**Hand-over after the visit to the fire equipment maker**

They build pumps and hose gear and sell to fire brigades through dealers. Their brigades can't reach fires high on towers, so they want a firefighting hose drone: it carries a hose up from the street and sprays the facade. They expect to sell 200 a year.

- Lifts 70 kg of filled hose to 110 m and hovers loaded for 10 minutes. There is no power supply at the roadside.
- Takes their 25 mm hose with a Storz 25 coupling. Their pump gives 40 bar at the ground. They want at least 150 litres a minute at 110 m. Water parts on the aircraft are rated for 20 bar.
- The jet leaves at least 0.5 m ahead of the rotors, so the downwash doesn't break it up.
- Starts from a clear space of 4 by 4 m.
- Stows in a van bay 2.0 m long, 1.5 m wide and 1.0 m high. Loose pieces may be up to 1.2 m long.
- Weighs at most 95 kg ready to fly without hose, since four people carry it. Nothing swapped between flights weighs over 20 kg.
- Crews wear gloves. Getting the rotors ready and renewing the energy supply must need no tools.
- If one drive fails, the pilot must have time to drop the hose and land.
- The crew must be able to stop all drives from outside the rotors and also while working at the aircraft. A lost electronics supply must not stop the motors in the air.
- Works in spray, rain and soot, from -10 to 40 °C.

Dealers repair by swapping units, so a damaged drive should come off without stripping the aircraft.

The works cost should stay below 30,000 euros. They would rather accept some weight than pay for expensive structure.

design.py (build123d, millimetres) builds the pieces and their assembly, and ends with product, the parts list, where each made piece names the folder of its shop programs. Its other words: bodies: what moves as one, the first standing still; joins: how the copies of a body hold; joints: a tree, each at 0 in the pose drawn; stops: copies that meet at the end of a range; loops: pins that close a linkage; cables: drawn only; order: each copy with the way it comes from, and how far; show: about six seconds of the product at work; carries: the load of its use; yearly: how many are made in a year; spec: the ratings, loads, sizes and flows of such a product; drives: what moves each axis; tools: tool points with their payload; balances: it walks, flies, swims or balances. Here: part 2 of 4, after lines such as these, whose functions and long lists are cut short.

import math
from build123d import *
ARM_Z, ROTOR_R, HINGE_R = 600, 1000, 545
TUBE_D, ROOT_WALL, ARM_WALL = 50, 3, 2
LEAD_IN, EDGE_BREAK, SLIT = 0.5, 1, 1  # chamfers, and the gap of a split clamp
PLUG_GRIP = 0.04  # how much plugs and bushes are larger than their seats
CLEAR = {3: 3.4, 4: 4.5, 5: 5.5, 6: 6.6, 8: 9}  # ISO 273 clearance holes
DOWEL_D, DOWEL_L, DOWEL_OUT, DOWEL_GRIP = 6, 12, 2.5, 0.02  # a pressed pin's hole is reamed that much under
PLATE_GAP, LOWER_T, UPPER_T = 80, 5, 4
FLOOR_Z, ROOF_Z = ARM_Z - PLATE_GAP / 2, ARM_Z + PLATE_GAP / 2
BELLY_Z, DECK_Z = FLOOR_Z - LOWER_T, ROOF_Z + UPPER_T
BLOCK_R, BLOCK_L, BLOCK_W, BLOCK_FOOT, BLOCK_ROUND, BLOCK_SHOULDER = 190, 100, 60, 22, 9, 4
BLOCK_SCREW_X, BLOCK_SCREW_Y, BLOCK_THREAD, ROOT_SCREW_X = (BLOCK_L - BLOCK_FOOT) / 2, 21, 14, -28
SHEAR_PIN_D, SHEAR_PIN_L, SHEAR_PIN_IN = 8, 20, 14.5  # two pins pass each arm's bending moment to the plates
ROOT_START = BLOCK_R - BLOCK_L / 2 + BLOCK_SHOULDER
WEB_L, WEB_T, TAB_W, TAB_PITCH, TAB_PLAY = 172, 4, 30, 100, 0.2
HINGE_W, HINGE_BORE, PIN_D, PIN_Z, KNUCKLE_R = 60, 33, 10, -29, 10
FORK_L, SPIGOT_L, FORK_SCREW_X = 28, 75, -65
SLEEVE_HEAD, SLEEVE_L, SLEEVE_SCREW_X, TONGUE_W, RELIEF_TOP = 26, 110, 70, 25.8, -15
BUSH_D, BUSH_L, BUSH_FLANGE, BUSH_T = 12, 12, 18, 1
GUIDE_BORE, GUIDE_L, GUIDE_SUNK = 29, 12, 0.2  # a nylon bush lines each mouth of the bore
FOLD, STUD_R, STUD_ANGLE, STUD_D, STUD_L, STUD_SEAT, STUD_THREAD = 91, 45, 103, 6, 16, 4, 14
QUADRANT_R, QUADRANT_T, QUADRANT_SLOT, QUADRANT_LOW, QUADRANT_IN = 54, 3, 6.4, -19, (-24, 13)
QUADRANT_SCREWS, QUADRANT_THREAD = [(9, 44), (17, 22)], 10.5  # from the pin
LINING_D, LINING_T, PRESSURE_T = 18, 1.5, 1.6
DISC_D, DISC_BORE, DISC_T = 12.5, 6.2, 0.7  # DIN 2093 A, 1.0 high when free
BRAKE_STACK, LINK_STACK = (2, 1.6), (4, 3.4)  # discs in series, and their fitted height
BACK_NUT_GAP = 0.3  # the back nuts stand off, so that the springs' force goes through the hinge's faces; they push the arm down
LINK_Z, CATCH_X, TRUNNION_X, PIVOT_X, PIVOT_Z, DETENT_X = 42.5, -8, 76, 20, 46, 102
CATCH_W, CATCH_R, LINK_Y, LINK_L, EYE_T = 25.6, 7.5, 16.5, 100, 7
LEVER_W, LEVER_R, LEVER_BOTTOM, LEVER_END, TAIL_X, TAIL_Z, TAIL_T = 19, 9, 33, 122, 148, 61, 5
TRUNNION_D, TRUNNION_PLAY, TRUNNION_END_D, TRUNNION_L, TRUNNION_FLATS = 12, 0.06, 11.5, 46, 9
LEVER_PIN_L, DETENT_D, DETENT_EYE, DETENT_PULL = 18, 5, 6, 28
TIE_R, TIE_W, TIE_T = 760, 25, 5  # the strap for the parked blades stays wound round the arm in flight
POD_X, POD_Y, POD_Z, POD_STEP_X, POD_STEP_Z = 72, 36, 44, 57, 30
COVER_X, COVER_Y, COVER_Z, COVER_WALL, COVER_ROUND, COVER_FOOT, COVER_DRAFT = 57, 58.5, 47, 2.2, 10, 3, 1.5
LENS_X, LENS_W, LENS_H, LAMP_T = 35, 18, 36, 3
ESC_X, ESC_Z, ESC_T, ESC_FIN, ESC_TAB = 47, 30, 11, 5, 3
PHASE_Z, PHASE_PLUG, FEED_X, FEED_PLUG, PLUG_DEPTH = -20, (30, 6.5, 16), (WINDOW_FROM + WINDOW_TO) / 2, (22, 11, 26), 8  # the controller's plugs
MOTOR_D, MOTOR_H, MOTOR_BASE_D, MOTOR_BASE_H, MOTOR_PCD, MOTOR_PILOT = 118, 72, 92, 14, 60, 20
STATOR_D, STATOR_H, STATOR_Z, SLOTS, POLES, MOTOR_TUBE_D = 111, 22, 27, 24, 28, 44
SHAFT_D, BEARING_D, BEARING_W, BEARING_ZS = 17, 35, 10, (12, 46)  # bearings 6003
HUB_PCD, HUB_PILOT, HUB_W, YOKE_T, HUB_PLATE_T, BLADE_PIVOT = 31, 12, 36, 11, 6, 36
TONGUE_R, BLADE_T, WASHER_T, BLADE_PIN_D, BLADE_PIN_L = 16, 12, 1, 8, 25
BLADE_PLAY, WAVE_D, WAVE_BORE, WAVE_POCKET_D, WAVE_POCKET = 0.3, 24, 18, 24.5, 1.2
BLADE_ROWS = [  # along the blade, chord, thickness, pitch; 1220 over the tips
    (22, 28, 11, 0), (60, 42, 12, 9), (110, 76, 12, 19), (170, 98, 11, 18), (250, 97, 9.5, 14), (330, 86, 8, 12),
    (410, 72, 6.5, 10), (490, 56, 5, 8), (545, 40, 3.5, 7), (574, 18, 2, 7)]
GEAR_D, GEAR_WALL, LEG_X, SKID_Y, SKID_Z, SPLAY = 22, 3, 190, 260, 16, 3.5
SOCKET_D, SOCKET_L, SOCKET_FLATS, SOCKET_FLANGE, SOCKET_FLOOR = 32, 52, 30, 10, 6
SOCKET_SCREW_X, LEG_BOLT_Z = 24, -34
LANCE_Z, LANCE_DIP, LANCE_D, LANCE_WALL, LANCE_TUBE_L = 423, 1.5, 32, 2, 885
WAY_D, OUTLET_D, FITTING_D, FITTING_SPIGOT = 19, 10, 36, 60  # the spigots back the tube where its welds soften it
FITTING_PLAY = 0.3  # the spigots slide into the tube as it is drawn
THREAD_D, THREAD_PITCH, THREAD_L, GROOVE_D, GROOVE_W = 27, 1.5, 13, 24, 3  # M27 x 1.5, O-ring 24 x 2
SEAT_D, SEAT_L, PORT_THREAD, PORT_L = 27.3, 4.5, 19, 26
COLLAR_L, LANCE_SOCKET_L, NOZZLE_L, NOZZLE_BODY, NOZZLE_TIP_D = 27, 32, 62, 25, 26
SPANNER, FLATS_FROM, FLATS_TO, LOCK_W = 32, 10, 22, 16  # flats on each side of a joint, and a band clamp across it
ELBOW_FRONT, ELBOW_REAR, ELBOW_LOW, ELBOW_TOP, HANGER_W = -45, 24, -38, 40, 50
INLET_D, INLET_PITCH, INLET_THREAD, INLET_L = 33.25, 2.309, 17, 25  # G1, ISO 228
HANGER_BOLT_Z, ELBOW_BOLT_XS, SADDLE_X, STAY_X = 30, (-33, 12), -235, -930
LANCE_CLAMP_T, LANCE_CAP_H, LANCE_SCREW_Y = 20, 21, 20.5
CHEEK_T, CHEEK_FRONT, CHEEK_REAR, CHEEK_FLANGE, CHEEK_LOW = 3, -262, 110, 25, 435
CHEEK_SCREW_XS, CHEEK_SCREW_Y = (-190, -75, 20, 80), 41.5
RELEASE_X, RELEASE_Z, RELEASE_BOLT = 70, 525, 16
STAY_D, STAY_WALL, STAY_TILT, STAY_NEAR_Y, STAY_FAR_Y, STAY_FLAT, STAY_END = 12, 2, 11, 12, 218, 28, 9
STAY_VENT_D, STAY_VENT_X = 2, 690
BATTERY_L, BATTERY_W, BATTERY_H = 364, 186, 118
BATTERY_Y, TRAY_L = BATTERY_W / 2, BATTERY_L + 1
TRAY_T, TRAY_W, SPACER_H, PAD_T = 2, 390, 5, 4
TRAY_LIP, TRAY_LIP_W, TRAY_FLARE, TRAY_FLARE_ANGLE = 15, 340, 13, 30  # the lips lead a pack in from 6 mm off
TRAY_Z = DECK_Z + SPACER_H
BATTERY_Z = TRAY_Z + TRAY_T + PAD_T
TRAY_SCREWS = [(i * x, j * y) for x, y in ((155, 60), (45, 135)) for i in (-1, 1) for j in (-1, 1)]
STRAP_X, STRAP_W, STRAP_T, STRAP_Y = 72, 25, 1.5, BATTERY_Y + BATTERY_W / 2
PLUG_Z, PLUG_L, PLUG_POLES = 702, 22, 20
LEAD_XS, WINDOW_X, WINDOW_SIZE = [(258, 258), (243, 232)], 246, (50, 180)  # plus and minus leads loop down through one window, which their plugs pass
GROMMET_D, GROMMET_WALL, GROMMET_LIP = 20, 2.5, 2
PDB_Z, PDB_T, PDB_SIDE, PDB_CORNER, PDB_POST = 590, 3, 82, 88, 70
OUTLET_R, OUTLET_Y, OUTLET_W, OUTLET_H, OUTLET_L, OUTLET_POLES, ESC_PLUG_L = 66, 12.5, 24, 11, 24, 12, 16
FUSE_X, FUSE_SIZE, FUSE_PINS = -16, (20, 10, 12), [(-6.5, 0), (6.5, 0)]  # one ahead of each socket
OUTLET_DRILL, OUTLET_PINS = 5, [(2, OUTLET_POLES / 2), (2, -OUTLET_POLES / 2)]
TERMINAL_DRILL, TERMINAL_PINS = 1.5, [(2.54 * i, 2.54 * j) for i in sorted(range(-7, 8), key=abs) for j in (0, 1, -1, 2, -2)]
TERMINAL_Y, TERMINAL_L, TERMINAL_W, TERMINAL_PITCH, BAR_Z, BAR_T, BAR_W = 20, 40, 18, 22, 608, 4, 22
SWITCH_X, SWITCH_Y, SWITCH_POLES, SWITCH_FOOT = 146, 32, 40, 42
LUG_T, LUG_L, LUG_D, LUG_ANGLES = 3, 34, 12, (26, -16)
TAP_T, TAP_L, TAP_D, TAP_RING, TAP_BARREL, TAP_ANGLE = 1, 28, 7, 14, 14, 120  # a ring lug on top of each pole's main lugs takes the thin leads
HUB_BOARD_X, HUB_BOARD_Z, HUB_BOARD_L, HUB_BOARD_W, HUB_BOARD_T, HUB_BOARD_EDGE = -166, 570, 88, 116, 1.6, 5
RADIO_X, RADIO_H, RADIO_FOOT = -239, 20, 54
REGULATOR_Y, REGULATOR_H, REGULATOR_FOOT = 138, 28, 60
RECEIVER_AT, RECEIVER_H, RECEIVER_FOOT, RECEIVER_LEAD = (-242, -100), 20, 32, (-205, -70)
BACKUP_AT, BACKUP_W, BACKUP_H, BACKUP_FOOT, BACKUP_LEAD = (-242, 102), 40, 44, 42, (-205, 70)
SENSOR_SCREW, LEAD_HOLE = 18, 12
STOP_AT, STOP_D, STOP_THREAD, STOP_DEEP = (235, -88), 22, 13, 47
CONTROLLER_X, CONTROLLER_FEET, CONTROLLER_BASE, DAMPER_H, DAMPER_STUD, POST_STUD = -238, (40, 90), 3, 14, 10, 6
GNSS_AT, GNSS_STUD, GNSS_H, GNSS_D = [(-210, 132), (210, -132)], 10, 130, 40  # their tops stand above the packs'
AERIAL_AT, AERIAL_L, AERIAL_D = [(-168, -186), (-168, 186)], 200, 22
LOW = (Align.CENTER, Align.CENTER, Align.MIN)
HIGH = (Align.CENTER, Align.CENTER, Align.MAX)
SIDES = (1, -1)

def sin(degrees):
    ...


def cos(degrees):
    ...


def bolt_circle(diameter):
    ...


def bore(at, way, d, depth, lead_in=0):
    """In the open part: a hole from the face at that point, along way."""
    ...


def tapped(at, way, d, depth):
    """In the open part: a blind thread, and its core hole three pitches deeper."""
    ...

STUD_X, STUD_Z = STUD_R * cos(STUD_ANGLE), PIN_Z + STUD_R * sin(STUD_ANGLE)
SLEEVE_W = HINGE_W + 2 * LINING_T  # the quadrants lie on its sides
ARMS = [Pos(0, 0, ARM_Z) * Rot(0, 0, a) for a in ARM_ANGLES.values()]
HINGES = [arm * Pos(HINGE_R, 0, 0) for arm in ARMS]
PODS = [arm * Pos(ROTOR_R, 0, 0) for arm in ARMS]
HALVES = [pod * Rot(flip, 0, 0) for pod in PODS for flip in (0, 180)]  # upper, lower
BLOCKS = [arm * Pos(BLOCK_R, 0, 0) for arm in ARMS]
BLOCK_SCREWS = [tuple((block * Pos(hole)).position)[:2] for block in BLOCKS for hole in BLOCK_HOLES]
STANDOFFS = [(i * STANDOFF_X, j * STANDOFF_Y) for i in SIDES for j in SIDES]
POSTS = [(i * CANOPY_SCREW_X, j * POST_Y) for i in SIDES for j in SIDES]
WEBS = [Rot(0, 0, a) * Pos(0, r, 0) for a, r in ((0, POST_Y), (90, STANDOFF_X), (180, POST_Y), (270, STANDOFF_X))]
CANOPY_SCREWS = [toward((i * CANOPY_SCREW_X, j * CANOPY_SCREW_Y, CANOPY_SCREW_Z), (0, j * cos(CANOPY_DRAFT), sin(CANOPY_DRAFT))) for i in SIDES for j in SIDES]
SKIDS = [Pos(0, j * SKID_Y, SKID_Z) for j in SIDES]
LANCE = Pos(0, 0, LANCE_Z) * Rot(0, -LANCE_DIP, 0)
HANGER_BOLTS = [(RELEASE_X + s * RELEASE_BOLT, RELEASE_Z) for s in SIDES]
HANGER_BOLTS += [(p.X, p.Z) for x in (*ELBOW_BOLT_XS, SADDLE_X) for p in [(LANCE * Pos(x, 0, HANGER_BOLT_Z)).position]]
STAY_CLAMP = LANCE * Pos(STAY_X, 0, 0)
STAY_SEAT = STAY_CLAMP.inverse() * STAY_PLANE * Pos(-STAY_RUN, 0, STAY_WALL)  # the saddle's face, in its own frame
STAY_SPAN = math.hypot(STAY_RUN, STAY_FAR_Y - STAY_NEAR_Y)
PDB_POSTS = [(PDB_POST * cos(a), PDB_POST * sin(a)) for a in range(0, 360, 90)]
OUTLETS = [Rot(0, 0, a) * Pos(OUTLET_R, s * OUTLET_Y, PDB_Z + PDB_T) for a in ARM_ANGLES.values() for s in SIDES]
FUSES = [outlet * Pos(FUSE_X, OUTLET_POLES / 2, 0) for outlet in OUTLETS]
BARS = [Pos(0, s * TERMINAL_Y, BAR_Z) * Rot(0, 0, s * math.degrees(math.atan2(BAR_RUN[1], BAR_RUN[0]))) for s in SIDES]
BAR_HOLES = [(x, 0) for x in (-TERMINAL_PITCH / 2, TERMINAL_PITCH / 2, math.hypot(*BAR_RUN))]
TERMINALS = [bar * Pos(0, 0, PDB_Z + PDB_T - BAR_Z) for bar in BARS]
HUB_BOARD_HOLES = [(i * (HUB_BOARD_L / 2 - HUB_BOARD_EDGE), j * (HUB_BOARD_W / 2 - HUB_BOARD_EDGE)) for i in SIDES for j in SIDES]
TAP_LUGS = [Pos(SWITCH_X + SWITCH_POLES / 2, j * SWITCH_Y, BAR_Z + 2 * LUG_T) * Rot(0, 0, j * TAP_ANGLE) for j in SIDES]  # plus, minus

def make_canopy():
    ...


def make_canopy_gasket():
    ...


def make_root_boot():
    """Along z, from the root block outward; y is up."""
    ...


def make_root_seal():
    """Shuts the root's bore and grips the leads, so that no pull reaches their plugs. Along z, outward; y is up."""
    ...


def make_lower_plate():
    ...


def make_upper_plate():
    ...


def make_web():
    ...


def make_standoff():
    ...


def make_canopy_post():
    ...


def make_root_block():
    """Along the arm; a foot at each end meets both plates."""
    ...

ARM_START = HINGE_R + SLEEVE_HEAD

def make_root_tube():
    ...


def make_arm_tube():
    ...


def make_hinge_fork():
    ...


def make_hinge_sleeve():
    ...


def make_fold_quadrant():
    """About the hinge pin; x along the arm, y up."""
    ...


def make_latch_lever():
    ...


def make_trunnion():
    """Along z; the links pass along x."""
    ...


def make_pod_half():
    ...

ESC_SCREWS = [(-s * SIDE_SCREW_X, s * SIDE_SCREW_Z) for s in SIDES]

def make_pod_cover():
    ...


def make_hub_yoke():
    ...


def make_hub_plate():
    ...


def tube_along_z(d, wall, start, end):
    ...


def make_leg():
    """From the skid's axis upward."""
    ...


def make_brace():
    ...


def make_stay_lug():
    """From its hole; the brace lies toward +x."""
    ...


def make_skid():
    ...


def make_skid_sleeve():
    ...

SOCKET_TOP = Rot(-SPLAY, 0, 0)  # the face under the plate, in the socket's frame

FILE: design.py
def make_leg_socket():
    """Along the leg, from the middle of its top face."""
    top = Plane(SOCKET_TOP)
    with BuildPart() as socket:
        with BuildSketch(Plane.XY.offset(-SOCKET_FLANGE)):
            RectangleRounded(2 * SOCKET_SCREW_X + 16, SOCKET_D + 2, 8)
        extrude(amount=2 * SOCKET_FLANGE)
        split(bisect_by=top, keep=Keep.BOTTOM)
        with BuildSketch(Plane.XY.offset(-SOCKET_L)):
            Circle(SOCKET_D / 2)
            Rectangle(SOCKET_FLATS, SOCKET_D + 2, mode=Mode.INTERSECT)
        extrude(amount=SOCKET_L - SOCKET_FLANGE)
        bore((0, 0, -SOCKET_L), (0, 0, 1), GEAR_D + 0.2, SOCKET_L - SOCKET_FLOOR, LEAD_IN)
        bore((-SOCKET_D, 0, LEG_BOLT_Z), (1, 0, 0), 5.2, 2 * SOCKET_D)
        for s in SIDES:
            bore((s * SOCKET_SCREW_X, 0, 0), -top.z_dir, 6, 2 * SOCKET_FLANGE)
    return socket.part


# ---------------------------------------------------------------- lance
FITTING_SPIGOT_D = LANCE_D - 2 * LANCE_WALL - FITTING_PLAY
CORE_D = THREAD_D - THREAD_PITCH
# Half sections (radius, z), from the joint's face; z points to the nozzle
MALE_END = [(WAY_D / 2, -GROOVE_W - THREAD_L), (THREAD_D / 2 - 1, -GROOVE_W - THREAD_L), (THREAD_D / 2, 1 - GROOVE_W - THREAD_L),
            (THREAD_D / 2, -GROOVE_W), (GROOVE_D / 2, -GROOVE_W), (GROOVE_D / 2, 0), (FITTING_D / 2 - LEAD_IN, 0), (FITTING_D / 2, LEAD_IN)]
PLUG_SECTION = [*MALE_END, (FITTING_D / 2, COLLAR_L), (FITTING_SPIGOT_D / 2, COLLAR_L), (FITTING_SPIGOT_D / 2, COLLAR_L + FITTING_SPIGOT - 1),
                (FITTING_SPIGOT_D / 2 - 1, COLLAR_L + FITTING_SPIGOT), (WAY_D / 2, COLLAR_L + FITTING_SPIGOT)]
NOZZLE_SECTION = [*MALE_END, (FITTING_D / 2, NOZZLE_BODY), (NOZZLE_TIP_D / 2, NOZZLE_L - 6), (NOZZLE_TIP_D / 2, NOZZLE_L - 1), (NOZZLE_TIP_D / 2 - 1, NOZZLE_L),
                  (OUTLET_D / 2, NOZZLE_L), (OUTLET_D / 2, 30), (WAY_D / 2, 6)]
SOCKET_SECTION = [(WAY_D / 2, -LANCE_SOCKET_L - FITTING_SPIGOT), (FITTING_SPIGOT_D / 2 - 1, -LANCE_SOCKET_L - FITTING_SPIGOT),
                  (FITTING_SPIGOT_D / 2, 1 - LANCE_SOCKET_L - FITTING_SPIGOT), (FITTING_SPIGOT_D / 2, -LANCE_SOCKET_L), (FITTING_D / 2, -LANCE_SOCKET_L),
                  (FITTING_D / 2, -LEAD_IN), (FITTING_D / 2 - LEAD_IN, 0), (SEAT_D / 2 + LEAD_IN, 0), (SEAT_D / 2, -LEAD_IN), (SEAT_D / 2, -SEAT_L),
                  (THREAD_D / 2, -SEAT_L), (THREAD_D / 2, -PORT_THREAD), (CORE_D / 2, -PORT_THREAD), (CORE_D / 2, -PORT_L), (WAY_D / 2, -PORT_L)]


def turned(section, side=1):
    """A fitting, with spanner flats on that side of the joint's face."""
    with BuildPart() as piece:
        with BuildSketch(Plane.XZ):
            Polygon(*section, align=None)
        revolve(axis=Axis.Z)
        with Locations(*[(s * (SPANNER + FITTING_D) / 2, 0, side * (FLATS_FROM + FLATS_TO) / 2) for s in SIDES]):
            Box(FITTING_D, FITTING_D, FLATS_TO - FLATS_FROM, mode=Mode.SUBTRACT)
    return piece.part


def make_lance_plug():
    return turned(PLUG_SECTION)


def make_lance_socket():
    return turned(SOCKET_SECTION, -1)


def make_nozzle():
    return turned(NOZZLE_SECTION)


def make_lance_tube():
    return tube_along_z(LANCE_D, LANCE_WALL, COLLAR_L, COLLAR_L + LANCE_TUBE_L)


INLET_CORE = 30.5


def make_inlet_elbow():
    with BuildPart() as elbow:
        with BuildSketch(Plane.XZ) as side:
            Polygon((ELBOW_FRONT, -22), (-ELBOW_REAR, ELBOW_LOW), (ELBOW_REAR, ELBOW_LOW), (ELBOW_REAR, ELBOW_TOP), (ELBOW_FRONT, ELBOW_TOP), align=None)
            fillet(side.vertices().group_by(Axis.Y)[-1], 8)
        extrude(amount=HANGER_W / 2, both=True)
        for d, depth, lead_in in ((SEAT_D, SEAT_L, LEAD_IN), (THREAD_D, PORT_THREAD, 0), (CORE_D, PORT_L, 0), (WAY_D, WAY_D / 2 + 1 - ELBOW_FRONT, 0)):
            bore((ELBOW_FRONT, 0, 0), (1, 0, 0), d, depth, lead_in)
        for d, depth in ((INLET_D, INLET_THREAD), (INLET_CORE, INLET_L), (WAY_D - 1, -ELBOW_LOW)):
            bore((0, 0, ELBOW_LOW), (0, 0, 1), d, depth)
        for x in ELBOW_BOLT_XS:
            bore((x, HANGER_W / 2, HANGER_BOLT_Z), (0, -1, 0), CLEAR[6], HANGER_W)
    return elbow.part


def clamp_half(width, height, thick, tube):
    """Half a tube clamp, above its slit; the tube runs along x."""
    with BuildPart() as half:
        with BuildSketch(Plane.YZ) as section:
            with Locations((0, SLIT / 2)):
                Rectangle(width, height - SLIT / 2, align=(Align.CENTER, Align.MIN))
            chamfer(section.vertices(), LEAD_IN)
            Circle(tube / 2, mode=Mode.SUBTRACT)
        extrude(amount=thick / 2, both=True)
    return half.part


def make_lance_cap():
    half = clamp_half(HANGER_W, LANCE_CAP_H, LANCE_CLAMP_T, LANCE_D)
    with BuildPart() as cap:
        add(half)
        for s in SIDES:
            bore((0, s * LANCE_SCREW_Y, 0), (0, 0, 1), CLEAR[4], LANCE_CAP_H)
    return cap.part


def make_lance_saddle():
    half = clamp_half(HANGER_W, ELBOW_TOP, LANCE_CLAMP_T, LANCE_D)
    with BuildPart() as saddle:
        add(half)
        bore((0, HANGER_W / 2, HANGER_BOLT_Z), (0, -1, 0), CLEAR[6], HANGER_W)
        for s in SIDES:
            tapped((0, s * LANCE_SCREW_Y, SLIT / 2), (0, 0, 1), 4, 12)
    return saddle.part


STAY_FACE = Rot(180, 0, 0) * STAY_SEAT  # the saddle is drawn above its slit and hangs upside down


def make_stay_saddle():
    half, face = clamp_half(HANGER_W, ELBOW_TOP, LANCE_CLAMP_T, LANCE_D), Plane(STAY_FACE)
    with BuildPart() as saddle:
        add(half)
        split(bisect_by=face, keep=Keep.TOP)
        for s in SIDES:
            tapped((0, s * LANCE_SCREW_Y, SLIT / 2), (0, 0, 1), 4, 12)
            tapped(face.from_local_coords((0, s * STAY_NEAR_Y, 0)), face.z_dir, 5, 11)
    return saddle.part


def make_stay():
    """Along x from the front hole; both ends are pressed flat."""
    wide, run_out = math.pi * (STAY_D - STAY_WALL) / 2 + STAY_WALL, 1.2 * STAY_D
    first = STAY_FLAT - STAY_END
    with BuildPart() as stay:
        with BuildSketch(Plane.YZ.offset(first + run_out)):
            Circle(STAY_D / 2)
            Circle(STAY_D / 2 - STAY_WALL, mode=Mode.SUBTRACT)
        extrude(amount=STAY_SPAN - 2 * (first + run_out))
        for x, s in ((0, 1), (STAY_SPAN, -1)):
            with BuildSketch(Plane.YZ.offset(x + s * first)):
                SlotOverall(wide, 2 * STAY_WALL)
            extrude(amount=-s * STAY_FLAT)
            with BuildSketch(Plane.YZ.offset(x + s * first)):
                SlotOverall(wide, 2 * STAY_WALL)
            with BuildSketch(Plane.YZ.offset(x + s * (first + run_out))):
                Circle(STAY_D / 2)
            loft()
            bore((x, 0, -STAY_D), (0, 0, 1), CLEAR[5], 2 * STAY_D)
        bore((STAY_VENT_X, 0, -STAY_D), (0, 0, 1), STAY_VENT_D, 2 * STAY_D)
    return stay.part


CHEEK_BEND_Z = BELLY_Z - 2 * CHEEK_T  # where the flat side ends


def cheek_outline():
    """The flat side of a hanger cheek, in x and z."""
    front, rear = SADDLE_X - 14, ELBOW_REAR + 4
    with BuildSketch() as side:
        Polygon((front, CHEEK_LOW), (rear, CHEEK_LOW), (CHEEK_REAR, RELEASE_Z - 15), (CHEEK_REAR, CHEEK_BEND_Z), (CHEEK_FRONT, CHEEK_BEND_Z), (CHEEK_FRONT, RELEASE_Z), align=None)
        fillet(side.vertices().group_by(Axis.Y)[0], 8)
        low, high = CHEEK_LOW + 26, CHEEK_BEND_Z - 18
        for points in ([(-232, high), (-222, low), (-150, high)], [(-195, low), (-55, low), (-125, high)], [(-100, high), (-25, low + 6), (35, high)]):
            with BuildSketch(mode=Mode.SUBTRACT) as window:
                Polygon(*points, align=None)
                fillet(window.vertices(), 6)
        with Locations(*HANGER_BOLTS):
            Circle(CLEAR[6] / 2, mode=Mode.SUBTRACT)
    return side.sketch


def make_right_cheek():
    side, inner = cheek_outline(), HANGER_W / 2
    with BuildPart() as cheek:
        with BuildSketch(Plane.XZ.offset(-inner)):
            add(side)
        extrude(amount=-CHEEK_T)
        with BuildSketch(Plane.YZ.offset(CHEEK_FRONT)):
            with Locations((inner + 2 * CHEEK_T, CHEEK_BEND_Z)):
                Circle(2 * CHEEK_T)
                Circle(CHEEK_T, mode=Mode.SUBTRACT)
                Rectangle(2 * CHEEK_T, 2 * CHEEK_T, align=(Align.MAX, Align.MIN), mode=Mode.INTERSECT)
            with Locations((inner + 2 * CHEEK_T, BELLY_Z)):
                Rectangle(CHEEK_FLANGE - 2 * CHEEK_T, CHEEK_T, align=(Align.MIN, Align.MAX))
        extrude(amount=CHEEK_REAR - CHEEK_FRONT)
        for x in CHEEK_SCREW_XS:
            bore((x, CHEEK_SCREW_Y, BELLY_Z), (0, 0, -1), CLEAR[5], CHEEK_T)
    return cheek.part


def make_left_cheek():
    right = make_right_cheek()
    with BuildPart() as cheek:
        mirror(right, about=Plane.XZ)
    return cheek.part


# ---------------------------------------------------------------- battery tray, bars and boards
TRAY_FLAT = TRAY_L - 2 * TRAY_T  # between the bends


def tray_outline(width, screw_hole):
    with BuildSketch() as outline:
        Rectangle(TRAY_FLAT, width)
        if width > 2 * STRAP_Y:
            with GridLocations(2 * STRAP_X, 2 * STRAP_Y + 3, 2, 2):
                Rectangle(STRAP_W + 1, 3, mode=Mode.SUBTRACT)
        with GridLocations(110, 2 * BATTERY_Y, 3, 2), GridLocations(30, 0, 2, 1):
            SlotOverall(110, 14, rotation=90, mode=Mode.SUBTRACT)
        with Locations(*TRAY_SCREWS):
            Circle(screw_hole / 2, mode=Mode.SUBTRACT)
    return outline.sketch


def make_battery_tray():
    floor = tray_outline(TRAY_W, CLEAR[4])
    with BuildPart() as tray:
        extrude(floor, amount=TRAY_T)
        with BuildSketch(Plane.XZ):
            with BuildLine():
                x = (TRAY_L + TRAY_T) / 2
                FilletPolyline((TRAY_FLAT / 2 - TRAY_T, TRAY_T / 2), (x, TRAY_T / 2), (x, TRAY_LIP),
                               (x + TRAY_FLARE * sin(TRAY_FLARE_ANGLE), TRAY_LIP + TRAY_FLARE * cos(TRAY_FLARE_ANGLE)), radius=1.5 * TRAY_T)
            trace(line_width=TRAY_T)
            mirror(about=Plane.YZ)
        extrude(amount=TRAY_LIP_W / 2, both=True)
    return tray.part


def make_battery_pad():
    outline = tray_outline(2 * STRAP_Y - 2, 12)
    with BuildPart() as pad:
        extrude(outline, amount=PAD_T)
    return pad.part


def make_bus_bar():
    first, last = BAR_HOLES[0][0], BAR_HOLES[-1][0]
    with BuildPart() as bar:
        with BuildSketch():
            with Locations(((first + last) / 2, 0)):
                SlotCenterToCenter(last - first, BAR_W)
            with Locations(*BAR_HOLES):
                Circle(CLEAR[8] / 2, mode=Mode.SUBTRACT)
        extrude(amount=BAR_T)
    return bar.part


def make_distribution_board():
    with BuildPart() as board:
        with BuildSketch():
            Rectangle(2 * PDB_SIDE, 2 * PDB_SIDE)
            Rectangle(2 * PDB_CORNER, 2 * PDB_CORNER, rotation=45, mode=Mode.INTERSECT)
            with Locations(*PDB_POSTS):
                Circle(4.3 / 2, mode=Mode.SUBTRACT)
            for parts, pins, drill in ((OUTLETS, OUTLET_PINS, OUTLET_DRILL), (FUSES, FUSE_PINS, OUTLET_DRILL), (TERMINALS, TERMINAL_PINS, TERMINAL_DRILL)):
                with Locations(*[tuple((part * Pos(pin)).position)[:2] for part in parts for pin in pins]):
                    Circle(drill / 2, mode=Mode.SUBTRACT)
        extrude(amount=PDB_T)
    return board.part


def make_hub_board():
    with BuildPart() as board:
        with BuildSketch():
            Rectangle(HUB_BOARD_L, HUB_BOARD_W)
            with Locations(*HUB_BOARD_HOLES):
                Circle(3.2 / 2, mode=Mode.SUBTRACT)
        extrude(amount=HUB_BOARD_T)
    return board.part


# ---------------------------------------------------------------- bought units
def make_motor_base():
    with BuildPart() as base:
        Cylinder(MOTOR_BASE_D / 2, MOTOR_BASE_H, align=LOW)
        chamfer(base.edges().group_by(Axis.Z)[-1], 2)
        Cylinder((MOTOR_PILOT - 0.1) / 2, 2, align=HIGH)
        Cylinder(MOTOR_TUBE_D / 2, BEARING_ZS[1] + BEARING_W, align=LOW)
        bore((0, 0, 4), (0, 0, 1), BEARING_D - 4, MOTOR_H)
        for z in BEARING_ZS:
            bore((0, 0, z), (0, 0, 1), BEARING_D, BEARING_W)
        for x, y in bolt_circle(MOTOR_PCD):
            bore((x, y, 0), (0, 0, 1), 6, MOTOR_BASE_H)
    return base.part


def make_motor_stator():
    with BuildPart() as stator:
        with BuildSketch(Plane.XY.offset(STATOR_Z)):
            Circle(STATOR_D / 2)
            Circle(MOTOR_TUBE_D / 2, mode=Mode.SUBTRACT)
            with PolarLocations(STATOR_D / 2, SLOTS, 180 / SLOTS):
                Rectangle(36, 2, mode=Mode.SUBTRACT)
        extrude(amount=STATOR_H)
        with BuildSketch(Plane.XY.offset(STATOR_Z - 5)):  # the coils' ends
            with PolarLocations(STATOR_D / 2 - 10, SLOTS):
                Rectangle(14, 7.5)
        extrude(amount=STATOR_H + 10)
    return stator.part


def make_motor_bearing():
    with BuildPart() as bearing:
        Cylinder(BEARING_D / 2, BEARING_W, align=LOW)
        Hole(SHAFT_D / 2)
    return bearing.part


def make_motor_bell():
    r, shaft, top = MOTOR_D / 2, SHAFT_D / 2 - 0.02, BEARING_ZS[1] + BEARING_W
    with BuildPart() as bell:
        with BuildSketch(Plane.XZ):
            Polygon((0, 8), (shaft + 2.5, 8), (shaft + 2.5, BEARING_ZS[0] - 0.1), (shaft, BEARING_ZS[0] - 0.1), (shaft, top + 0.1), (shaft + 2.5, top + 0.1),
                    (shaft + 2.5, top + 2), (24, top + 2), (26, 62), (r - 6, 61), (r - 1.5, 56), (r - 1.5, 17), (r, 17), (r, 59), (r - 6, 65), (28, 66),
                    (25, MOTOR_H), (HUB_PILOT / 2 - 0.02, MOTOR_H), (HUB_PILOT / 2 - 0.02, MOTOR_H + 6), (0, MOTOR_H + 6), align=None)
        revolve(axis=Axis.Z)
        with BuildSketch(Plane.XY.offset(STATOR_Z)):  # magnets
            with PolarLocations(r - 2, POLES):
                Rectangle(2, 9)
        extrude(amount=STATOR_H)
        with BuildSketch(Plane.XY.offset(top + 2)):  # cooling slots
            with PolarLocations(41, 10):
                SlotOverall(19, 11)
        extrude(amount=MOTOR_H - top, mode=Mode.SUBTRACT)
        for x, y in bolt_circle(HUB_PCD):
            bore((x, y, MOTOR_H), (0, 0, -1), 5, 13.5)
    return bell.part


def make_blade_ccw():
    """Along x from its pivot; the leading edge looks toward +y."""
    foil = [(0.5, 0), (0.42, 0.36), (0.2, 0.55), (-0.15, 0.42), (-0.42, 0.14), (-0.5, 0), (-0.42, -0.1), (-0.15, -0.3), (0.2, -0.45), (0.42, -0.32)]
    with BuildPart() as blade:
        for x, chord, thick, pitch in BLADE_ROWS:
            with BuildSketch(Plane(Location((x, 0, 0), (pitch, 0, 0)) * Plane.YZ.location)):
                with BuildLine():
                    Spline(*[(u * chord, v * thick * 0.95) for u, v in foil], periodic=True)
                make_face()
        loft()
        with BuildSketch():
            with Locations((TONGUE_R / 2, 0)):
                SlotCenterToCenter(TONGUE_R, 2 * TONGUE_R)
            with Locations((TONGUE_R * 0.75, 0)):
                Rectangle(1.5 * TONGUE_R, 2 * TONGUE_R)
            Circle((BLADE_PIN_D + 0.05) / 2, mode=Mode.SUBTRACT)
        extrude(amount=BLADE_T / 2, both=True)
    return blade.part


def make_blade_cw():
    other = make_blade_ccw()
    with BuildPart() as blade:
        mirror(other, about=Plane.XZ)
    return blade.part


def ring(d, hole, height):
    with BuildPart() as washer:
        Cylinder(d / 2, height, align=LOW)
        Hole(hole / 2)
    return washer.part


def make_blade_washer():
    return ring(2 * TONGUE_R - 2, BLADE_PIN_D + 0.2, WASHER_T)


def disc_stack(count, height):
    """Disc springs in series, at their fitted height. The end discs bear on their inner edges, since nut, stud and trunnion are narrower than the rim."""
    each = height / count
    with BuildPart() as stack:
        with BuildSketch(Plane.XZ):
            for k in range(count):
                low, high = (DISC_BORE / 2, DISC_D / 2)[::1 if k % 2 == 0 else -1]
                land = math.copysign(0.6, high - low)
                Polygon((low, k * each), (low + land, k * each), (high, (k + 1) * each - DISC_T), (high, (k + 1) * each), (high - land, (k + 1) * each), (low, k * each + DISC_T), align=None)
        revolve(axis=Axis.Z)
    return stack.part


def make_lead_guide():
    """Its rounded lip lies at z = 0."""
    with BuildPart() as guide:
        Cylinder((HINGE_BORE + 0.2) / 2, GUIDE_L, align=HIGH)
        Hole(GUIDE_BORE / 2)
        fillet(guide.edges().filter_by(GeomType.CIRCLE).sort_by(SortBy.RADIUS)[:2], 1.6)
    return guide.part


def make_lance_lock():
    """A band clamp across the joint: it grips both halves, so that neither turns on the other."""
    with BuildPart() as lock:
        Cylinder(FITTING_D / 2 + 1.2, LOCK_W)
        with Locations((-FITTING_D / 2 - 4, 0, 0)):
            Cylinder(4.5, 18, rotation=(90, 0, 0))
        Hole(FITTING_D / 2)
    return lock.part


PHASE_SOCKET = Pos(0, POD_Y + ESC_T, PHASE_Z) * Rot(-90, 0, 0)  # on the controller's face, under the cover
FEED_SOCKET = Pos(FEED_X, POD_Y, 0) * Rot(90, 0, 0)  # on its back, in the pod's window


def plug_tongue(size, tight=0):
    """The keyed section of a controller's plug."""
    with BuildSketch(mode=Mode.PRIVATE) as key:
        Rectangle(size[0] - 4 + tight, size[2] - 4 + tight)
        chamfer(key.vertices().group_by(Axis.X)[0], 2.5)
    return key.sketch


def make_speed_controller():
    back = Plane.XZ.offset(-POD_Y)
    with BuildPart() as esc:
        with BuildSketch(back):
            RectangleRounded(2 * ESC_X, 2 * ESC_Z, 4)
        extrude(amount=-ESC_T)
        with BuildSketch(back):
            with GridLocations(64, 0, 2, 1), GridLocations(5, 0, 6, 1):  # the phase leads lie between the two banks of fins
                Rectangle(1.5, 2 * ESC_Z - 2)
        extrude(amount=-ESC_T - ESC_FIN)
        with BuildSketch(back):
            for x, z in ESC_SCREWS:
                with Locations((x, z - math.copysign(8, z))):
                    SlotCenterToCenter(16, 8.6, rotation=90)
                with Locations((x, z)):
                    Circle(CLEAR[4] / 2, mode=Mode.SUBTRACT)
        extrude(amount=-ESC_TAB)
        for place, size in ((PHASE_SOCKET, PHASE_PLUG), (FEED_SOCKET, FEED_PLUG)):
            with BuildSketch(Plane(place)):
                add(plug_tongue(size))
            extrude(amount=-PLUG_DEPTH, mode=Mode.SUBTRACT)
    return esc.part


def controller_plug(size):
    with BuildPart() as plug:
        Box(size[0], size[2], size[1], align=LOW)
        extrude(plug_tongue(size, PLUG_GRIP), amount=-PLUG_DEPTH)
    return plug.part


def make_position_lamp():
    face = Plane.XZ.offset(COVER_WALL - COVER_Y)
    with BuildPart() as lamp:
        with BuildSketch(face):
            Rectangle(2 * LENS_X, 16)
            with GridLocations(2 * LENS_X, 0, 2, 1):
                SlotOverall(LENS_H + 5, LENS_W + 5, rotation=90)
        extrude(amount=LAMP_T)
        with BuildSketch(face):
            with GridLocations(2 * LENS_X, 0, 2, 1):
                SlotOverall(LENS_H, LENS_W, rotation=90)
        extrude(amount=-COVER_WALL - 1.5)
    return lamp.part


def make_hinge_bush():
    with BuildPart() as bush:
        Cylinder(BUSH_FLANGE / 2, BUSH_T, align=LOW)
        Cylinder((BUSH_D + PLUG_GRIP) / 2, BUSH_L - BUSH_T, align=HIGH)
        Hole((PIN_D + 0.02) / 2)
    return bush.part


def make_latch_link():
    """Eye bolt DIN 444 LB M6, along x from its eye."""
    with BuildPart() as link:
        Cylinder(7, EYE_T, rotation=(90, 0, 0))
        Cylinder(3, LINK_L, rotation=(0, 90, 0), align=LOW)
        bore((0, -EYE_T, 0), (0, 1, 0), 6, 2 * EYE_T)
    return link.part


def make_detent_pin():
    with BuildPart() as pin:
        Cylinder(DETENT_D / 2, 26, align=HIGH)
        chamfer(pin.edges().group_by(Axis.Z)[0], 1)
        Cylinder(4, 10, align=LOW)
        with Locations((0, 0, 17.5)):
            Torus(10.25, 0.75, rotation=(90, 0, 0))
    return pin.part


def make_skid_plug():
    inside = GEAR_D / 2 - GEAR_WALL
    with BuildPart() as plug:
        Cylinder(GEAR_D / 2, 5, align=LOW)
        fillet(plug.edges().group_by(Axis.Z)[-1], 3)
        Cylinder(inside - 1, 12, align=HIGH)
        with Locations(*[(0, 0, -z) for z in (2, 5.5, 9)]):  # ribs
            Cylinder(inside + 0.6, 2, align=HIGH)
        bore((0, 0, 0), (0, 0, -1), inside, 12)
    return plug.part


def make_hose_coupling():
    """Storz 25 (DIN 14301) on a G1 swivel. Balls lock it against the pressure until the dropped sling's lanyard pulls its collar; z = 0 is the sealing face."""
    with BuildPart() as coupling:
        Cylinder(INLET_D / 2, 14, align=LOW)
        with BuildSketch():
            RegularPolygon(20.5, 6, major_radius=False)
        extrude(amount=-10)
        Cylinder(16, 44, align=HIGH)
        with Locations((0, 0, -16)):  # release collar, with an eye for the lanyard
            Cylinder(21, 20, align=HIGH)
            with Locations((23, 0, -10)):
                Torus(4, 1.2, rotation=(90, 0, 0))
        with Locations((0, 0, -44)):
            Cylinder(27, 18, align=HIGH)
        with Locations((0, 0, -62)), GridLocations(37, 0, 2, 1):  # claws, 31 apart
            Box(6, 14, 9, align=HIGH)
        Hole(WAY_D / 2)
    return coupling.part


def make_hose_release():
    with BuildPart() as release:
        Box(2 * RELEASE_BOLT + 20, HANGER_W, 44)
        fillet(release.edges().filter_by(Axis.Y), 6)
        with Locations((0, 0, -30)):
            Torus(13, 4, rotation=(90, 0, 0))
        for s in SIDES:
            bore((s * RELEASE_BOLT, HANGER_W / 2, 0), (0, -1, 0), CLEAR[6], HANGER_W)
    return release.part


def make_battery():
    with BuildPart() as battery:
        Box(BATTERY_L, BATTERY_W, BATTERY_H, align=LOW)
        fillet(battery.edges().filter_by(Axis.X), 6)
        with Locations((-BATTERY_L / 2, 0, BATTERY_H - 30), (BATTERY_L / 2, 0, BATTERY_H - 18)):  # grips
            Box(30, 100, 18, mode=Mode.SUBTRACT)
        with Locations((BATTERY_L / 2, 0, PLUG_Z - BATTERY_Z)):  # socket
            Box(24, 16, 36, mode=Mode.SUBTRACT)
    return battery.part


def make_battery_plug():
    with BuildPart() as plug:
        Box(PLUG_L, 22, 42, align=(Align.MIN, Align.CENTER, Align.CENTER))
        fillet(plug.edges().filter_by(Axis.X), 6)
        Box(12, 16 + PLUG_GRIP, 36 + PLUG_GRIP, align=(Align.MAX, Align.CENTER, Align.CENTER))
    return plug.part


def make_battery_strap():
    high = BATTERY_Z + BATTERY_H - TRAY_Z
    with BuildPart() as strap:
        with BuildSketch(Plane.YZ):
            with Locations((0, high / 2)):
                RectangleRounded(2 * STRAP_Y + 2 * STRAP_T, high + 2 * STRAP_T, STRAP_T)
                Rectangle(2 * STRAP_Y, high, mode=Mode.SUBTRACT)
        extrude(amount=STRAP_W / 2, both=True)
        with Locations((0, BATTERY_Y / 2, high)):  # cam buckle
            Box(STRAP_W + 6, 36, 8, align=LOW)
    return strap.part


def make_power_socket():
    with BuildPart() as socket:
        with Locations((-4, 0, 0)):
            Box(OUTLET_L + 4, OUTLET_W, OUTLET_H, align=(Align.MIN, Align.CENTER, Align.MIN))
        with BuildSketch(Plane.YZ.offset(OUTLET_L)):
            add(plug_key())
        extrude(amount=-10, mode=Mode.SUBTRACT)
        with Locations(*OUTLET_PINS):
            Cylinder(OUTLET_DRILL / 2 - 0.15, PDB_T + 1, align=HIGH)
    return socket.part


def plug_key(tight=0):
    """The keyed section of a motor plug."""
    with BuildSketch(mode=Mode.PRIVATE) as key:
        with Locations((0, OUTLET_H / 2)):
            Rectangle(OUTLET_W - 3 + tight, OUTLET_H - 3 + tight)
        chamfer(key.vertices().group_by(Axis.X)[0], 2.5)
    return key.sketch


def make_power_plug():
    with BuildPart() as plug:
        with Locations((OUTLET_L, 0, 0)):
            Box(ESC_PLUG_L, OUTLET_W, OUTLET_H, align=(Align.MIN, Align.CENTER, Align.MIN))
        with BuildSketch(Plane.YZ.offset(OUTLET_L)):
            add(plug_key(PLUG_GRIP))
        extrude(amount=-10)
    return plug.part


TERMINAL_H = BAR_Z - PDB_Z - PDB_T
TERMINAL_SCREW_XS = [x for x, _ in BAR_HOLES[:2]]


def make_power_terminal():
    with BuildPart() as terminal:
        Box(TERMINAL_L, TERMINAL_W, TERMINAL_H, align=LOW)
        for x in TERMINAL_SCREW_XS:
            bore((x, 0, TERMINAL_H), (0, 0, -1), 8, TERMINAL_H - 1.5)
        with Locations(*TERMINAL_PINS):
            Box(0.9, 0.9, PDB_T + 1, align=HIGH)
    return terminal.part


def make_branch_fuse():
    with BuildPart() as fuse:
        Box(*FUSE_SIZE, align=LOW)
        with Locations(*FUSE_PINS):
            Cylinder(OUTLET_DRILL / 2 - 0.15, PDB_T + 1, align=HIGH)
    return fuse.part


def make_terminal_cap():
    with BuildPart() as cap:
        Cylinder(9, 10, align=LOW)
        fillet(cap.edges().group_by(Axis.Z)[-1], 2)
        bore((0, 0, 0), (0, 0, 1), HEADS[8][0] - 0.6, 8)
    return cap.part


def footed_box(length, width, height, foot):
    """A case with a screw lug at each end."""
    with BuildPart() as case:
        with BuildSketch():
            RectangleRounded(length, width, 4)
        extrude(amount=height)
        chamfer(case.edges().group_by(Axis.Z)[-1], 1.5)
        with BuildSketch():
            SlotCenterToCenter(2 * foot, 12)
            with GridLocations(2 * foot, 0, 2, 1):
                Circle(CLEAR[4] / 2, mode=Mode.SUBTRACT)
        extrude(amount=4)
    return case.part


SWITCH_H = BAR_Z - FLOOR_Z - 4


def two_pole_unit(width):
    case = footed_box(2 * SWITCH_FOOT - 14, width, SWITCH_H, SWITCH_FOOT)
    with BuildPart() as unit:
        add(case)
        for s in SIDES:
            with Locations((s * SWITCH_POLES / 2, 0, SWITCH_H)):
                Cylinder(9, 4, align=LOW)
            bore((s * SWITCH_POLES / 2, 0, SWITCH_H + 4), (0, 0, -1), 8, TERMINAL_H)
    return unit.part


def make_contactor():
    return two_pole_unit(50)


def make_current_shunt():
    return two_pole_unit(44)


def make_cable_lug():
    with BuildPart() as lug:
        with BuildSketch():
            with Locations((7, 0)):
                SlotCenterToCenter(14, 16)
            Circle(8.4 / 2, mode=Mode.SUBTRACT)
        extrude(amount=LUG_T)
        with Locations((18, 0, LUG_D / 2 + 0.1)):
            Cylinder(LUG_D / 2, LUG_L - 18, rotation=(0, 90, 0), align=LOW)
    return lug.part

def make_tap_lug():
    neck = TAP_L - TAP_BARREL
    with BuildPart() as lug:
        with BuildSketch():
            Circle(TAP_RING / 2)
            Rectangle(neck + 2, TAP_D - 1, align=(Align.MIN, Align.CENTER))
            Circle(8.4 / 2, mode=Mode.SUBTRACT)
        extrude(amount=TAP_T)
        with Locations((neck, 0, TAP_D / 2 + 0.1)):
            Cylinder(TAP_D / 2, TAP_BARREL, rotation=(0, 90, 0), align=LOW)
    return lug.part


def make_regulator():
    case = footed_box(2 * REGULATOR_FOOT - 14, 56, REGULATOR_H, REGULATOR_FOOT)
    with BuildPart() as regulator:
        add(case)
        with Locations((0, 0, REGULATOR_H)), GridLocations(7, 0, 9, 1):
            Box(4, 60, 14, mode=Mode.SUBTRACT)
    return regulator.part


def make_radio():
    return footed_box(2 * RADIO_FOOT - 14, 44, RADIO_H, RADIO_FOOT)


def make_stop_receiver():
    case = footed_box(2 * RECEIVER_FOOT - 14, 36, RECEIVER_H, RECEIVER_FOOT)
    with BuildPart() as receiver:
        add(case)
        with Locations((-14, 0, RECEIVER_H)):  # stub antenna
            Cylinder(4, 45, align=LOW)
    return receiver.part


def make_backup_battery():
    return footed_box(2 * BACKUP_FOOT - 14, BACKUP_W, BACKUP_H, BACKUP_FOOT)


def make_flight_controller():
    with BuildPart() as controller:
        with BuildSketch():
            RectangleRounded(CONTROLLER_FEET[0] + 14, CONTROLLER_FEET[1] + 14, 7)
            with GridLocations(*CONTROLLER_FEET, 2, 2):
                Circle(CLEAR[4] / 2, mode=Mode.SUBTRACT)
        extrude(amount=CONTROLLER_BASE)
        with BuildSketch():
            RectangleRounded(50, 76, 5)
        extrude(amount=24)
        chamfer(controller.edges().group_by(Axis.Z)[-1], 2)
    return controller.part


def make_damper():
    with BuildPart() as damper:
        Cylinder(6, DAMPER_H, align=LOW)
        with Locations((0, 0, DAMPER_H / 2)):
            Cylinder(2, DAMPER_H + 2 * DAMPER_STUD)
    return damper.part


def make_satellite_antenna():
    with BuildPart() as antenna:
        Cylinder(8, GNSS_H, align=LOW)
        with Locations((0, 0, GNSS_H)):
            Cylinder(GNSS_D / 2, 14, align=HIGH)
        fillet(antenna.edges().group_by(Axis.Z)[-1], 7)
        Cylinder(GNSS_STUD / 2, 10, align=HIGH)
    return antenna.part


def make_radio_antenna():
    with BuildPart() as antenna:
        Cylinder(8, AERIAL_L / 2, align=HIGH)
        with Locations((0, 0, -AERIAL_L / 2)):
            Cylinder(AERIAL_D / 2, AERIAL_L / 2, align=HIGH)
        fillet(antenna.edges().group_by(Axis.Z)[0], 6)
        Cylinder(3, 13, align=LOW)
    return antenna.part


def sensor_foot(length, width, height):
    with BuildPart() as foot:
        Box(length, width, height, align=HIGH)
        fillet(foot.edges().filter_by(Axis.Z), 6)
        for s in SIDES:
            bore((s * SENSOR_SCREW, 0, 0), (0, 0, -1), 4, 8)
    return foot.part


def make_camera():
    foot = sensor_foot(52, 48, 14)
    with BuildPart() as camera:
        add(foot)
        Cylinder(14, 30, align=HIGH)
        with Locations((0, 0, -52)):
            Sphere(28)
        for y, d in ((-10, 16), (10, 12)):  # visible and thermal lens
            with Locations((0, y, -52)):
                Cylinder(d / 2, 30, rotation=(0, -90, 0), align=LOW)
    return camera.part


def make_front_radar():
    foot = sensor_foot(52, 48, 10)
    with BuildPart() as radar:
        add(foot)
        with Locations((-32, 0, -4)):
            Box(20, 58, 48, align=HIGH)
        chamfer(radar.edges().group_by(Axis.X)[0], 3)
    return radar.part


def make_height_radar():
    return sensor_foot(76, 60, 18)


def make_stop_button():
    """The collar seats at z = 0."""
    with BuildPart() as button:
        Cylinder(14.75, 11, align=LOW)
        Cylinder(9, 20, align=LOW)
        with Locations((0, 0, 20)):
            Cylinder(15, 19, align=LOW)
        fillet(button.edges().group_by(Axis.Z)[-1], 9.5)
        Cylinder(STOP_D / 2, STOP_THREAD, align=HIGH)
    return button.part


def make_stop_contacts():
    with BuildPart() as contacts:
        with Locations((0, 0, -STOP_THREAD)):
            Box(29.5, 29.5, 6, align=HIGH)
            Box(38, 20, STOP_DEEP - STOP_THREAD, align=HIGH)
    return contacts.part


def push_in_grommet(d, panel):
    """The plate's top face lies on z = 0."""
    with BuildPart() as grommet:
        Cylinder(d / 2 + GROMMET_WALL, GROMMET_LIP, align=LOW)
        fillet(grommet.edges().group_by(Axis.Z)[-1], GROMMET_LIP / 2)
        Cylinder(d / 2, panel, align=HIGH)
        with Locations((0, 0, -panel)):
            Cone(d / 2 - 1, d / 2 + 0.8, 3, align=HIGH)
        Hole(d / 2 - GROMMET_WALL)
    return grommet.part


def make_edge_trim():
    """A rubber U round the edge of the deck's window; the plate's top face lies on z = 0."""
    long, wide = WINDOW_SIZE
    with BuildPart() as trim:
        for z, height, out in ((0, 1.5, 3), (-UPPER_T, UPPER_T, 0), (-UPPER_T - 1.5, 1.5, 3)):
            with BuildSketch(Plane.XY.offset(z)):
                RectangleRounded(long + 2 * out, wide + 2 * out, 12 + out)
                RectangleRounded(long - 3, wide - 3, 10.5, mode=Mode.SUBTRACT)
            extrude(amount=height)
    return trim.part


# ---------------------------------------------------------------- standard parts
HEADS = {3: (5.5, 5.7, 2.5, 2), 4: (7, 7.6, 3, 2.5), 5: (8.5, 9.5, 4, 3), 6: (10, 10.5, 5, 4), 8: (13, 14, 6, 5)}  # cap and button head, their keys


def socket_head(d, height, key, edge):
    """A screw head on z = 0."""
    with BuildPart() as head:
        Cylinder(d / 2, height, align=LOW)
        chamfer(head.edges().group_by(Axis.Z)[-1], edge)
        with BuildSketch(Plane.XY.offset(height)):
            RegularPolygon(key / 2, 6, major_radius=False)
        extrude(amount=-0.55 * height, mode=Mode.SUBTRACT)
    return head.part


def cap_screw(d, length):
    with BuildPart() as screw:
        add(socket_head(HEADS[d][0], d, HEADS[d][2], d / 10))
        Cylinder(d / 2, length, align=HIGH)
    return screw.part


def button_screw(d, length):
    with BuildPart() as screw:
        add(socket_head(HEADS[d][1], 0.55 * d, HEADS[d][3], 0.42 * d))
        Cylinder(d / 2, length, align=HIGH)
    return screw.part


def shoulder_screw(d, length, thread, thread_l):
    """ISO 7379; the head bears on z = 0."""
    head, high, key = {6: (10, 4.5, 3), 8: (13, 5.5, 4), 10: (16, 7, 5)}[d]
    with BuildPart() as screw:
        add(socket_head(head, high, key, LEAD_IN))
        Cylinder((d - 0.03) / 2, length, align=HIGH)
        Cylinder(thread / 2, length + thread_l, align=HIGH)
    return screw.part


def make_canopy_screw():
    with BuildPart() as screw:
        Cylinder(10, 12, align=LOW)
        chamfer(screw.edges().group_by(Axis.Z)[-1], LEAD_IN)
        Cylinder(2.5, 12, align=HIGH)
    return screw.part


def nut(d, flats, height, insert=0):
    with BuildPart() as body:
        with BuildSketch():
            RegularPolygon(flats / 2, 6, major_radius=False)
        extrude(amount=height)
        if insert:
            Cylinder(0.47 * flats, height + insert, align=LOW)
        Hole(d / 2)
    return body.part


def board_post(d, flats, height):
    """A hexagon standoff with a stud below and a thread above."""
    with BuildPart() as post:
        with BuildSketch():
            RegularPolygon(flats / 2, 6, major_radius=False)
        extrude(amount=height)
        Cylinder(d / 2, POST_STUD, align=HIGH)
        bore((0, 0, height), (0, 0, -1), d, 2 * d)
    return post.part


def dowel(d, length):
    with BuildPart() as pin:
        Cylinder(d / 2, length, align=LOW)
        chamfer(pin.edges().filter_by(GeomType.CIRCLE), 0.6)
    return pin.part


def make_o_ring():
    with BuildPart() as ring:
        Torus(GROOVE_D / 2 + 1, 1)
    return ring.part


def make_tray_spacer():
    return tube_along_z(8, 1.85, 0, SPACER_H)


# ---------------------------------------------------------------- assembly
DOWN = Rot(180, 0, 0)
ALONG_X, ALONG_Y = Rot(0, 90, 0), Rot(-90, 0, 0)  # turn z into +x and +y


def at(places, z, turn=Location()):
    return [Pos(x, y, z) * turn for x, y in places]


def across(x, y, z):
    """On a face at that y, with z pointing away from the middle."""
    return Pos(x, y, z) * Rot(-math.copysign(90, y), 0, 0)


TERMINAL_SCREWS = [bar * Pos(x, y, BAR_T) for bar in BARS for x, y in BAR_HOLES] + [tap * Pos(0, 0, TAP_T) for tap in TAP_LUGS]
OUTWARD = Plane.YZ.location  # turns z along the arm and y up
STUDS = [hinge * across(STUD_X, s * HINGE_W / 2, STUD_Z) for hinge in HINGES for s in SIDES]
BRAKE_STEP = LINING_T + QUADRANT_T
BRAKE_TOP = 2 * BRAKE_STEP + LINING_T  # from the fork's side
LINK_SEATS = [[hinge * Pos(TRUNNION_X + i * TRUNNION_FLATS / 2, s * LINK_Y, LINK_Z) * Rot(0, 90 * i, 0) for hinge in HINGES for s in SIDES] for i in SIDES]  # outer, inner
SKID_ENDS = [skid * Rot(0, 0, a) for skid in SKIDS for a in (0, 180)]
LANCE_CAPS = [LANCE * Pos(SADDLE_X, 0, 0) * DOWN, STAY_CLAMP]

if __name__ == "__main__":
    web, standoff, post, block = make_web(), make_standoff(), make_canopy_post(), make_root_block()
    root, arm_pipe, fork, sleeve, bush = make_root_tube(), make_arm_tube(), make_hinge_fork(), make_hinge_sleeve(), make_hinge_bush()
    lever, trunnion, link, detent = make_latch_lever(), make_trunnion(), make_latch_link(), make_detent_pin()
    pod_half, cover, esc, lamp = make_pod_half(), make_pod_cover(), make_speed_controller(), make_position_lamp()
    motor_base, stator, bearing, bell = make_motor_base(), make_motor_stator(), make_motor_bearing(), make_motor_bell()
    yoke, hub_plate, washer, blade_ccw, blade_cw = make_hub_yoke(), make_hub_plate(), make_blade_washer(), make_blade_ccw(), make_blade_cw()
    leg, brace, skid, skid_sleeve, skid_plug, socket = make_leg(), make_brace(), make_skid(), make_skid_sleeve(), make_skid_plug(), make_leg_socket()
    lance_plug, lance_tube, lance_socket, o_ring, lance_cap, stay = make_lance_plug(), make_lance_tube(), make_lance_socket(), make_o_ring(), make_lance_cap(), make_stay()
    battery, battery_plug, strap, spacer, grommet = make_battery(), make_battery_plug(), make_battery_strap(), make_tray_spacer(), push_in_grommet(GROMMET_D, UPPER_T)
    power_socket, power_plug, terminal, bar, lug, tap_lug = make_power_socket(), make_power_plug(), make_power_terminal(), make_bus_bar(), make_cable_lug(), make_tap_lug()
    damper, gnss, aerial, canopy_screw = make_damper(), make_satellite_antenna(), make_radio_antenna(), make_canopy_screw()
    boot, seal, guide, quadrant, stay_lug, lance_lock = make_root_boot(), make_root_seal(), make_lead_guide(), make_fold_quadrant(), make_stay_lug(), make_lance_lock()
    lining, pressure_washer, wave = ring(LINING_D, STUD_D + 0.2, LINING_T), ring(18, 6.4, PRESSURE_T), ring(WAVE_D, WAVE_BORE, WAVE_POCKET + BLADE_PLAY)
    brake_spring, link_spring, stud, tie = disc_stack(*BRAKE_STACK), disc_stack(*LINK_STACK), shoulder_screw(STUD_D, STUD_L, 5, 9.5), ring(TUBE_D + 2 * TIE_T, TUBE_D, TIE_W)
    phase_plug, feed_plug, fuse, cap, regulator = controller_plug(PHASE_PLUG), controller_plug(FEED_PLUG), make_branch_fuse(), make_terminal_cap(), make_regulator()
    m3x6, m4x8, m4x10, m4x12 = button_screw(3, 6), button_screw(4, 8), button_screw(4, 10), button_screw(4, 12)
    m5x8, m5x12, m6x12, m6x16, m8x16 = button_screw(5, 8), button_screw(5, 12), button_screw(6, 12), button_screw(6, 16), cap_screw(8, 16)
    m4x30, m5x16, m5x40, m6x20, m6x65 = cap_screw(4, 30), cap_screw(5, 16), cap_screw(5, 40), cap_screw(6, 20), cap_screw(6, 65)
    hinge_pin, catch_pin, blade_pin = shoulder_screw(PIN_D, HINGE_W, 8, 13), shoulder_screw(6, 40, 5, 9.5), shoulder_screw(BLADE_PIN_D, BLADE_PIN_L, 6, 11)
    lock_m4, lock_m5, lock_m6, lock_m8, nut_m6, nut_m10 = nut(4, 7, 3.2, 1.8), nut(5, 8, 4.7, 1.5), nut(6, 10, 5.2, 1.8), nut(8, 13, 6.8, 2.4), nut(6, 10, 5.2), nut(10, 16, 5)
    clock_pin, lever_pin, shear_pin = dowel(DOWEL_D, DOWEL_L), dowel(DOWEL_D, LEVER_PIN_L), dowel(SHEAR_PIN_D, SHEAR_PIN_L)
    tall_post, short_post = board_post(4, 7, PDB_Z - FLOOR_Z), board_post(3, 5.5, HUB_BOARD_Z - FLOOR_Z)
    quadrant_spacer, quadrant_screw = ring(10, 5.3, LINING_T), button_screw(5, 16)
    assembly = Compound(children=[
        Pos(0, 0, BELLY_Z) * make_lower_plate(),  # Lower plate-1
        Pos(0, 0, ROOF_Z) * make_upper_plate(),  # Upper plate-1
        Pos(0, 0, 0) * make_canopy(),  # Canopy-1
        Pos(0, 0, FLOOR_Z) * make_canopy_gasket(),  # Canopy gasket-1
        *[p * canopy_screw for p in CANOPY_SCREWS],  # Canopy screw
        *[p * Pos(0, WEB_T / 2, ARM_Z) * Rot(90, 0, 0) * web for p in WEBS],  # Web
        *[p * standoff for p in at(STANDOFFS, FLOOR_Z)],  # Standoff
        *[Pos(x, y, FLOOR_Z) * Rot(0, 0, 0 if y > 0 else 180) * post for x, y in POSTS],  # Canopy post
        *[p * m5x12 for p in at(STANDOFFS + POSTS, BELLY_Z, DOWN) + at(STANDOFFS + POSTS, DECK_Z)],  # Frame screw
        *[p * block for p in BLOCKS],  # Root block
        *[p * turn * Pos(-BLOCK_SCREW_X, 0, PLATE_GAP / 2 - SHEAR_PIN_IN) * shear_pin for p in BLOCKS for turn in (Location(), DOWN)],  # Shear pin
        *[p * m6x16 for p in at(BLOCK_SCREWS, BELLY_Z, DOWN) + at(BLOCK_SCREWS, DECK_Z)],  # Block screw
        *[p * Pos(ROOT_START, 0, 0) * root for p in ARMS],  # Root tube
        *[p * Pos(BLOCK_L / 2, 0, 0) * OUTWARD * boot for p in BLOCKS],  # Root boot
        *[p * Pos(-BLOCK_L / 2, 0, 0) * OUTWARD * seal for p in BLOCKS],  # Root seal
        *[p * across(ROOT_SCREW_X, s * BLOCK_W / 2, 0) * m5x8 for p in BLOCKS for s in SIDES],  # Root screw
        *[p * fork for p in HINGES],  # Hinge fork
        *[p * across(FORK_SCREW_X, s * TUBE_D / 2, 0) * m5x8 for p in HINGES for s in SIDES],  # Fork screw
        *[p * across(0, HINGE_W / 2, PIN_Z) * hinge_pin for p in HINGES],  # Hinge pin
        *[p * across(0, -HINGE_W / 2, PIN_Z) * lock_m8 for p in HINGES],  # Hinge nut
        *[p * across(CATCH_X, LINK_Y + EYE_T / 2, LINK_Z) * catch_pin for p in HINGES],  # Catch pin
        *[p * across(CATCH_X, -LINK_Y - EYE_T / 2, LINK_Z) * lock_m5 for p in HINGES],  # Catch nut
        *[p * sleeve for p in HINGES],  # Hinge sleeve
        *[p * across(0, s * TONGUE_W / 2, PIN_Z) * bush for p in HINGES for s in SIDES],  # Hinge bush
        *[p * across(SLEEVE_SCREW_X, s * HINGE_W / 2, 0) * m5x8 for p in HINGES for s in SIDES],  # Sleeve screw
        *[p * Pos(ARM_START, 0, 0) * arm_pipe for p in ARMS],  # Arm tube
        *[p * Pos(TIE_R, 0, 0) * ALONG_X * tie for p in ARMS],  # Blade strap
        *[p * Rot(0, 90 * s, 0) * Pos(0, 0, -GUIDE_SUNK) * guide for p in HINGES for s in SIDES],  # Lead guide
        *[p * Pos(0, (s * (SLEEVE_W + QUADRANT_T) + QUADRANT_T) / 2 + s * y, PIN_Z) * Rot(90, 0, 0) * quadrant for p in HINGES for s in SIDES for y in (0, BRAKE_STEP)],  # Fold quadrant
        *[p * across(x, s * (SLEEVE_W / 2 + QUADRANT_T), PIN_Z + z) * quadrant_spacer for p in HINGES for s in SIDES for x, z in QUADRANT_SCREWS],  # Quadrant spacer
        *[p * across(x, s * (SLEEVE_W / 2 + BRAKE_STEP + QUADRANT_T), PIN_Z + z) * quadrant_screw for p in HINGES for s in SIDES for x, z in QUADRANT_SCREWS],  # Quadrant screw
        *[p * Pos(0, 0, k * BRAKE_STEP) * lining for p in STUDS for k in range(3)],  # Brake lining
        *[p * Pos(0, 0, BRAKE_TOP) * pressure_washer for p in STUDS],  # Pressure washer
        *[p * Pos(0, 0, BRAKE_TOP + PRESSURE_T + BRAKE_STACK[1]) * DOWN * brake_spring for p in STUDS],  # Brake spring
        *[p * Pos(0, 0, BRAKE_TOP + PRESSURE_T + BRAKE_STACK[1]) * stud for p in STUDS],  # Brake stud
        *[p * lever for p in HINGES],  # Latch lever
        *[p * Pos(PIVOT_X, -LEVER_PIN_L / 2, PIVOT_Z) * ALONG_Y * lever_pin for p in HINGES],  # Lever pin
        *[p * Pos(TRUNNION_X, 0, LINK_Z) * ALONG_Y * trunnion for p in HINGES],  # Trunnion
        *[p * Pos(CATCH_X, s * LINK_Y, LINK_Z) * link for p in HINGES for s in SIDES],  # Latch link
        *[p * link_spring for p in LINK_SEATS[0]],  # Link spring
        *[p * Pos(0, 0, LINK_STACK[1]) * lock_m6 for p in LINK_SEATS[0]],  # Link nut
        *[p * Pos(0, 0, BACK_NUT_GAP) * lock_m6 for p in LINK_SEATS[1]],  # Back nut
        *[p * across(DETENT_X, LEVER_W / 2, PIVOT_Z) * detent for p in HINGES],  # Detent pin
        *[p * pod_half for p in HALVES],  # Pod half
        *[p * DOWN * Pos(0, 0, TUBE_D / 2 - DOWEL_OUT) * clock_pin for p in PODS],  # Dowel
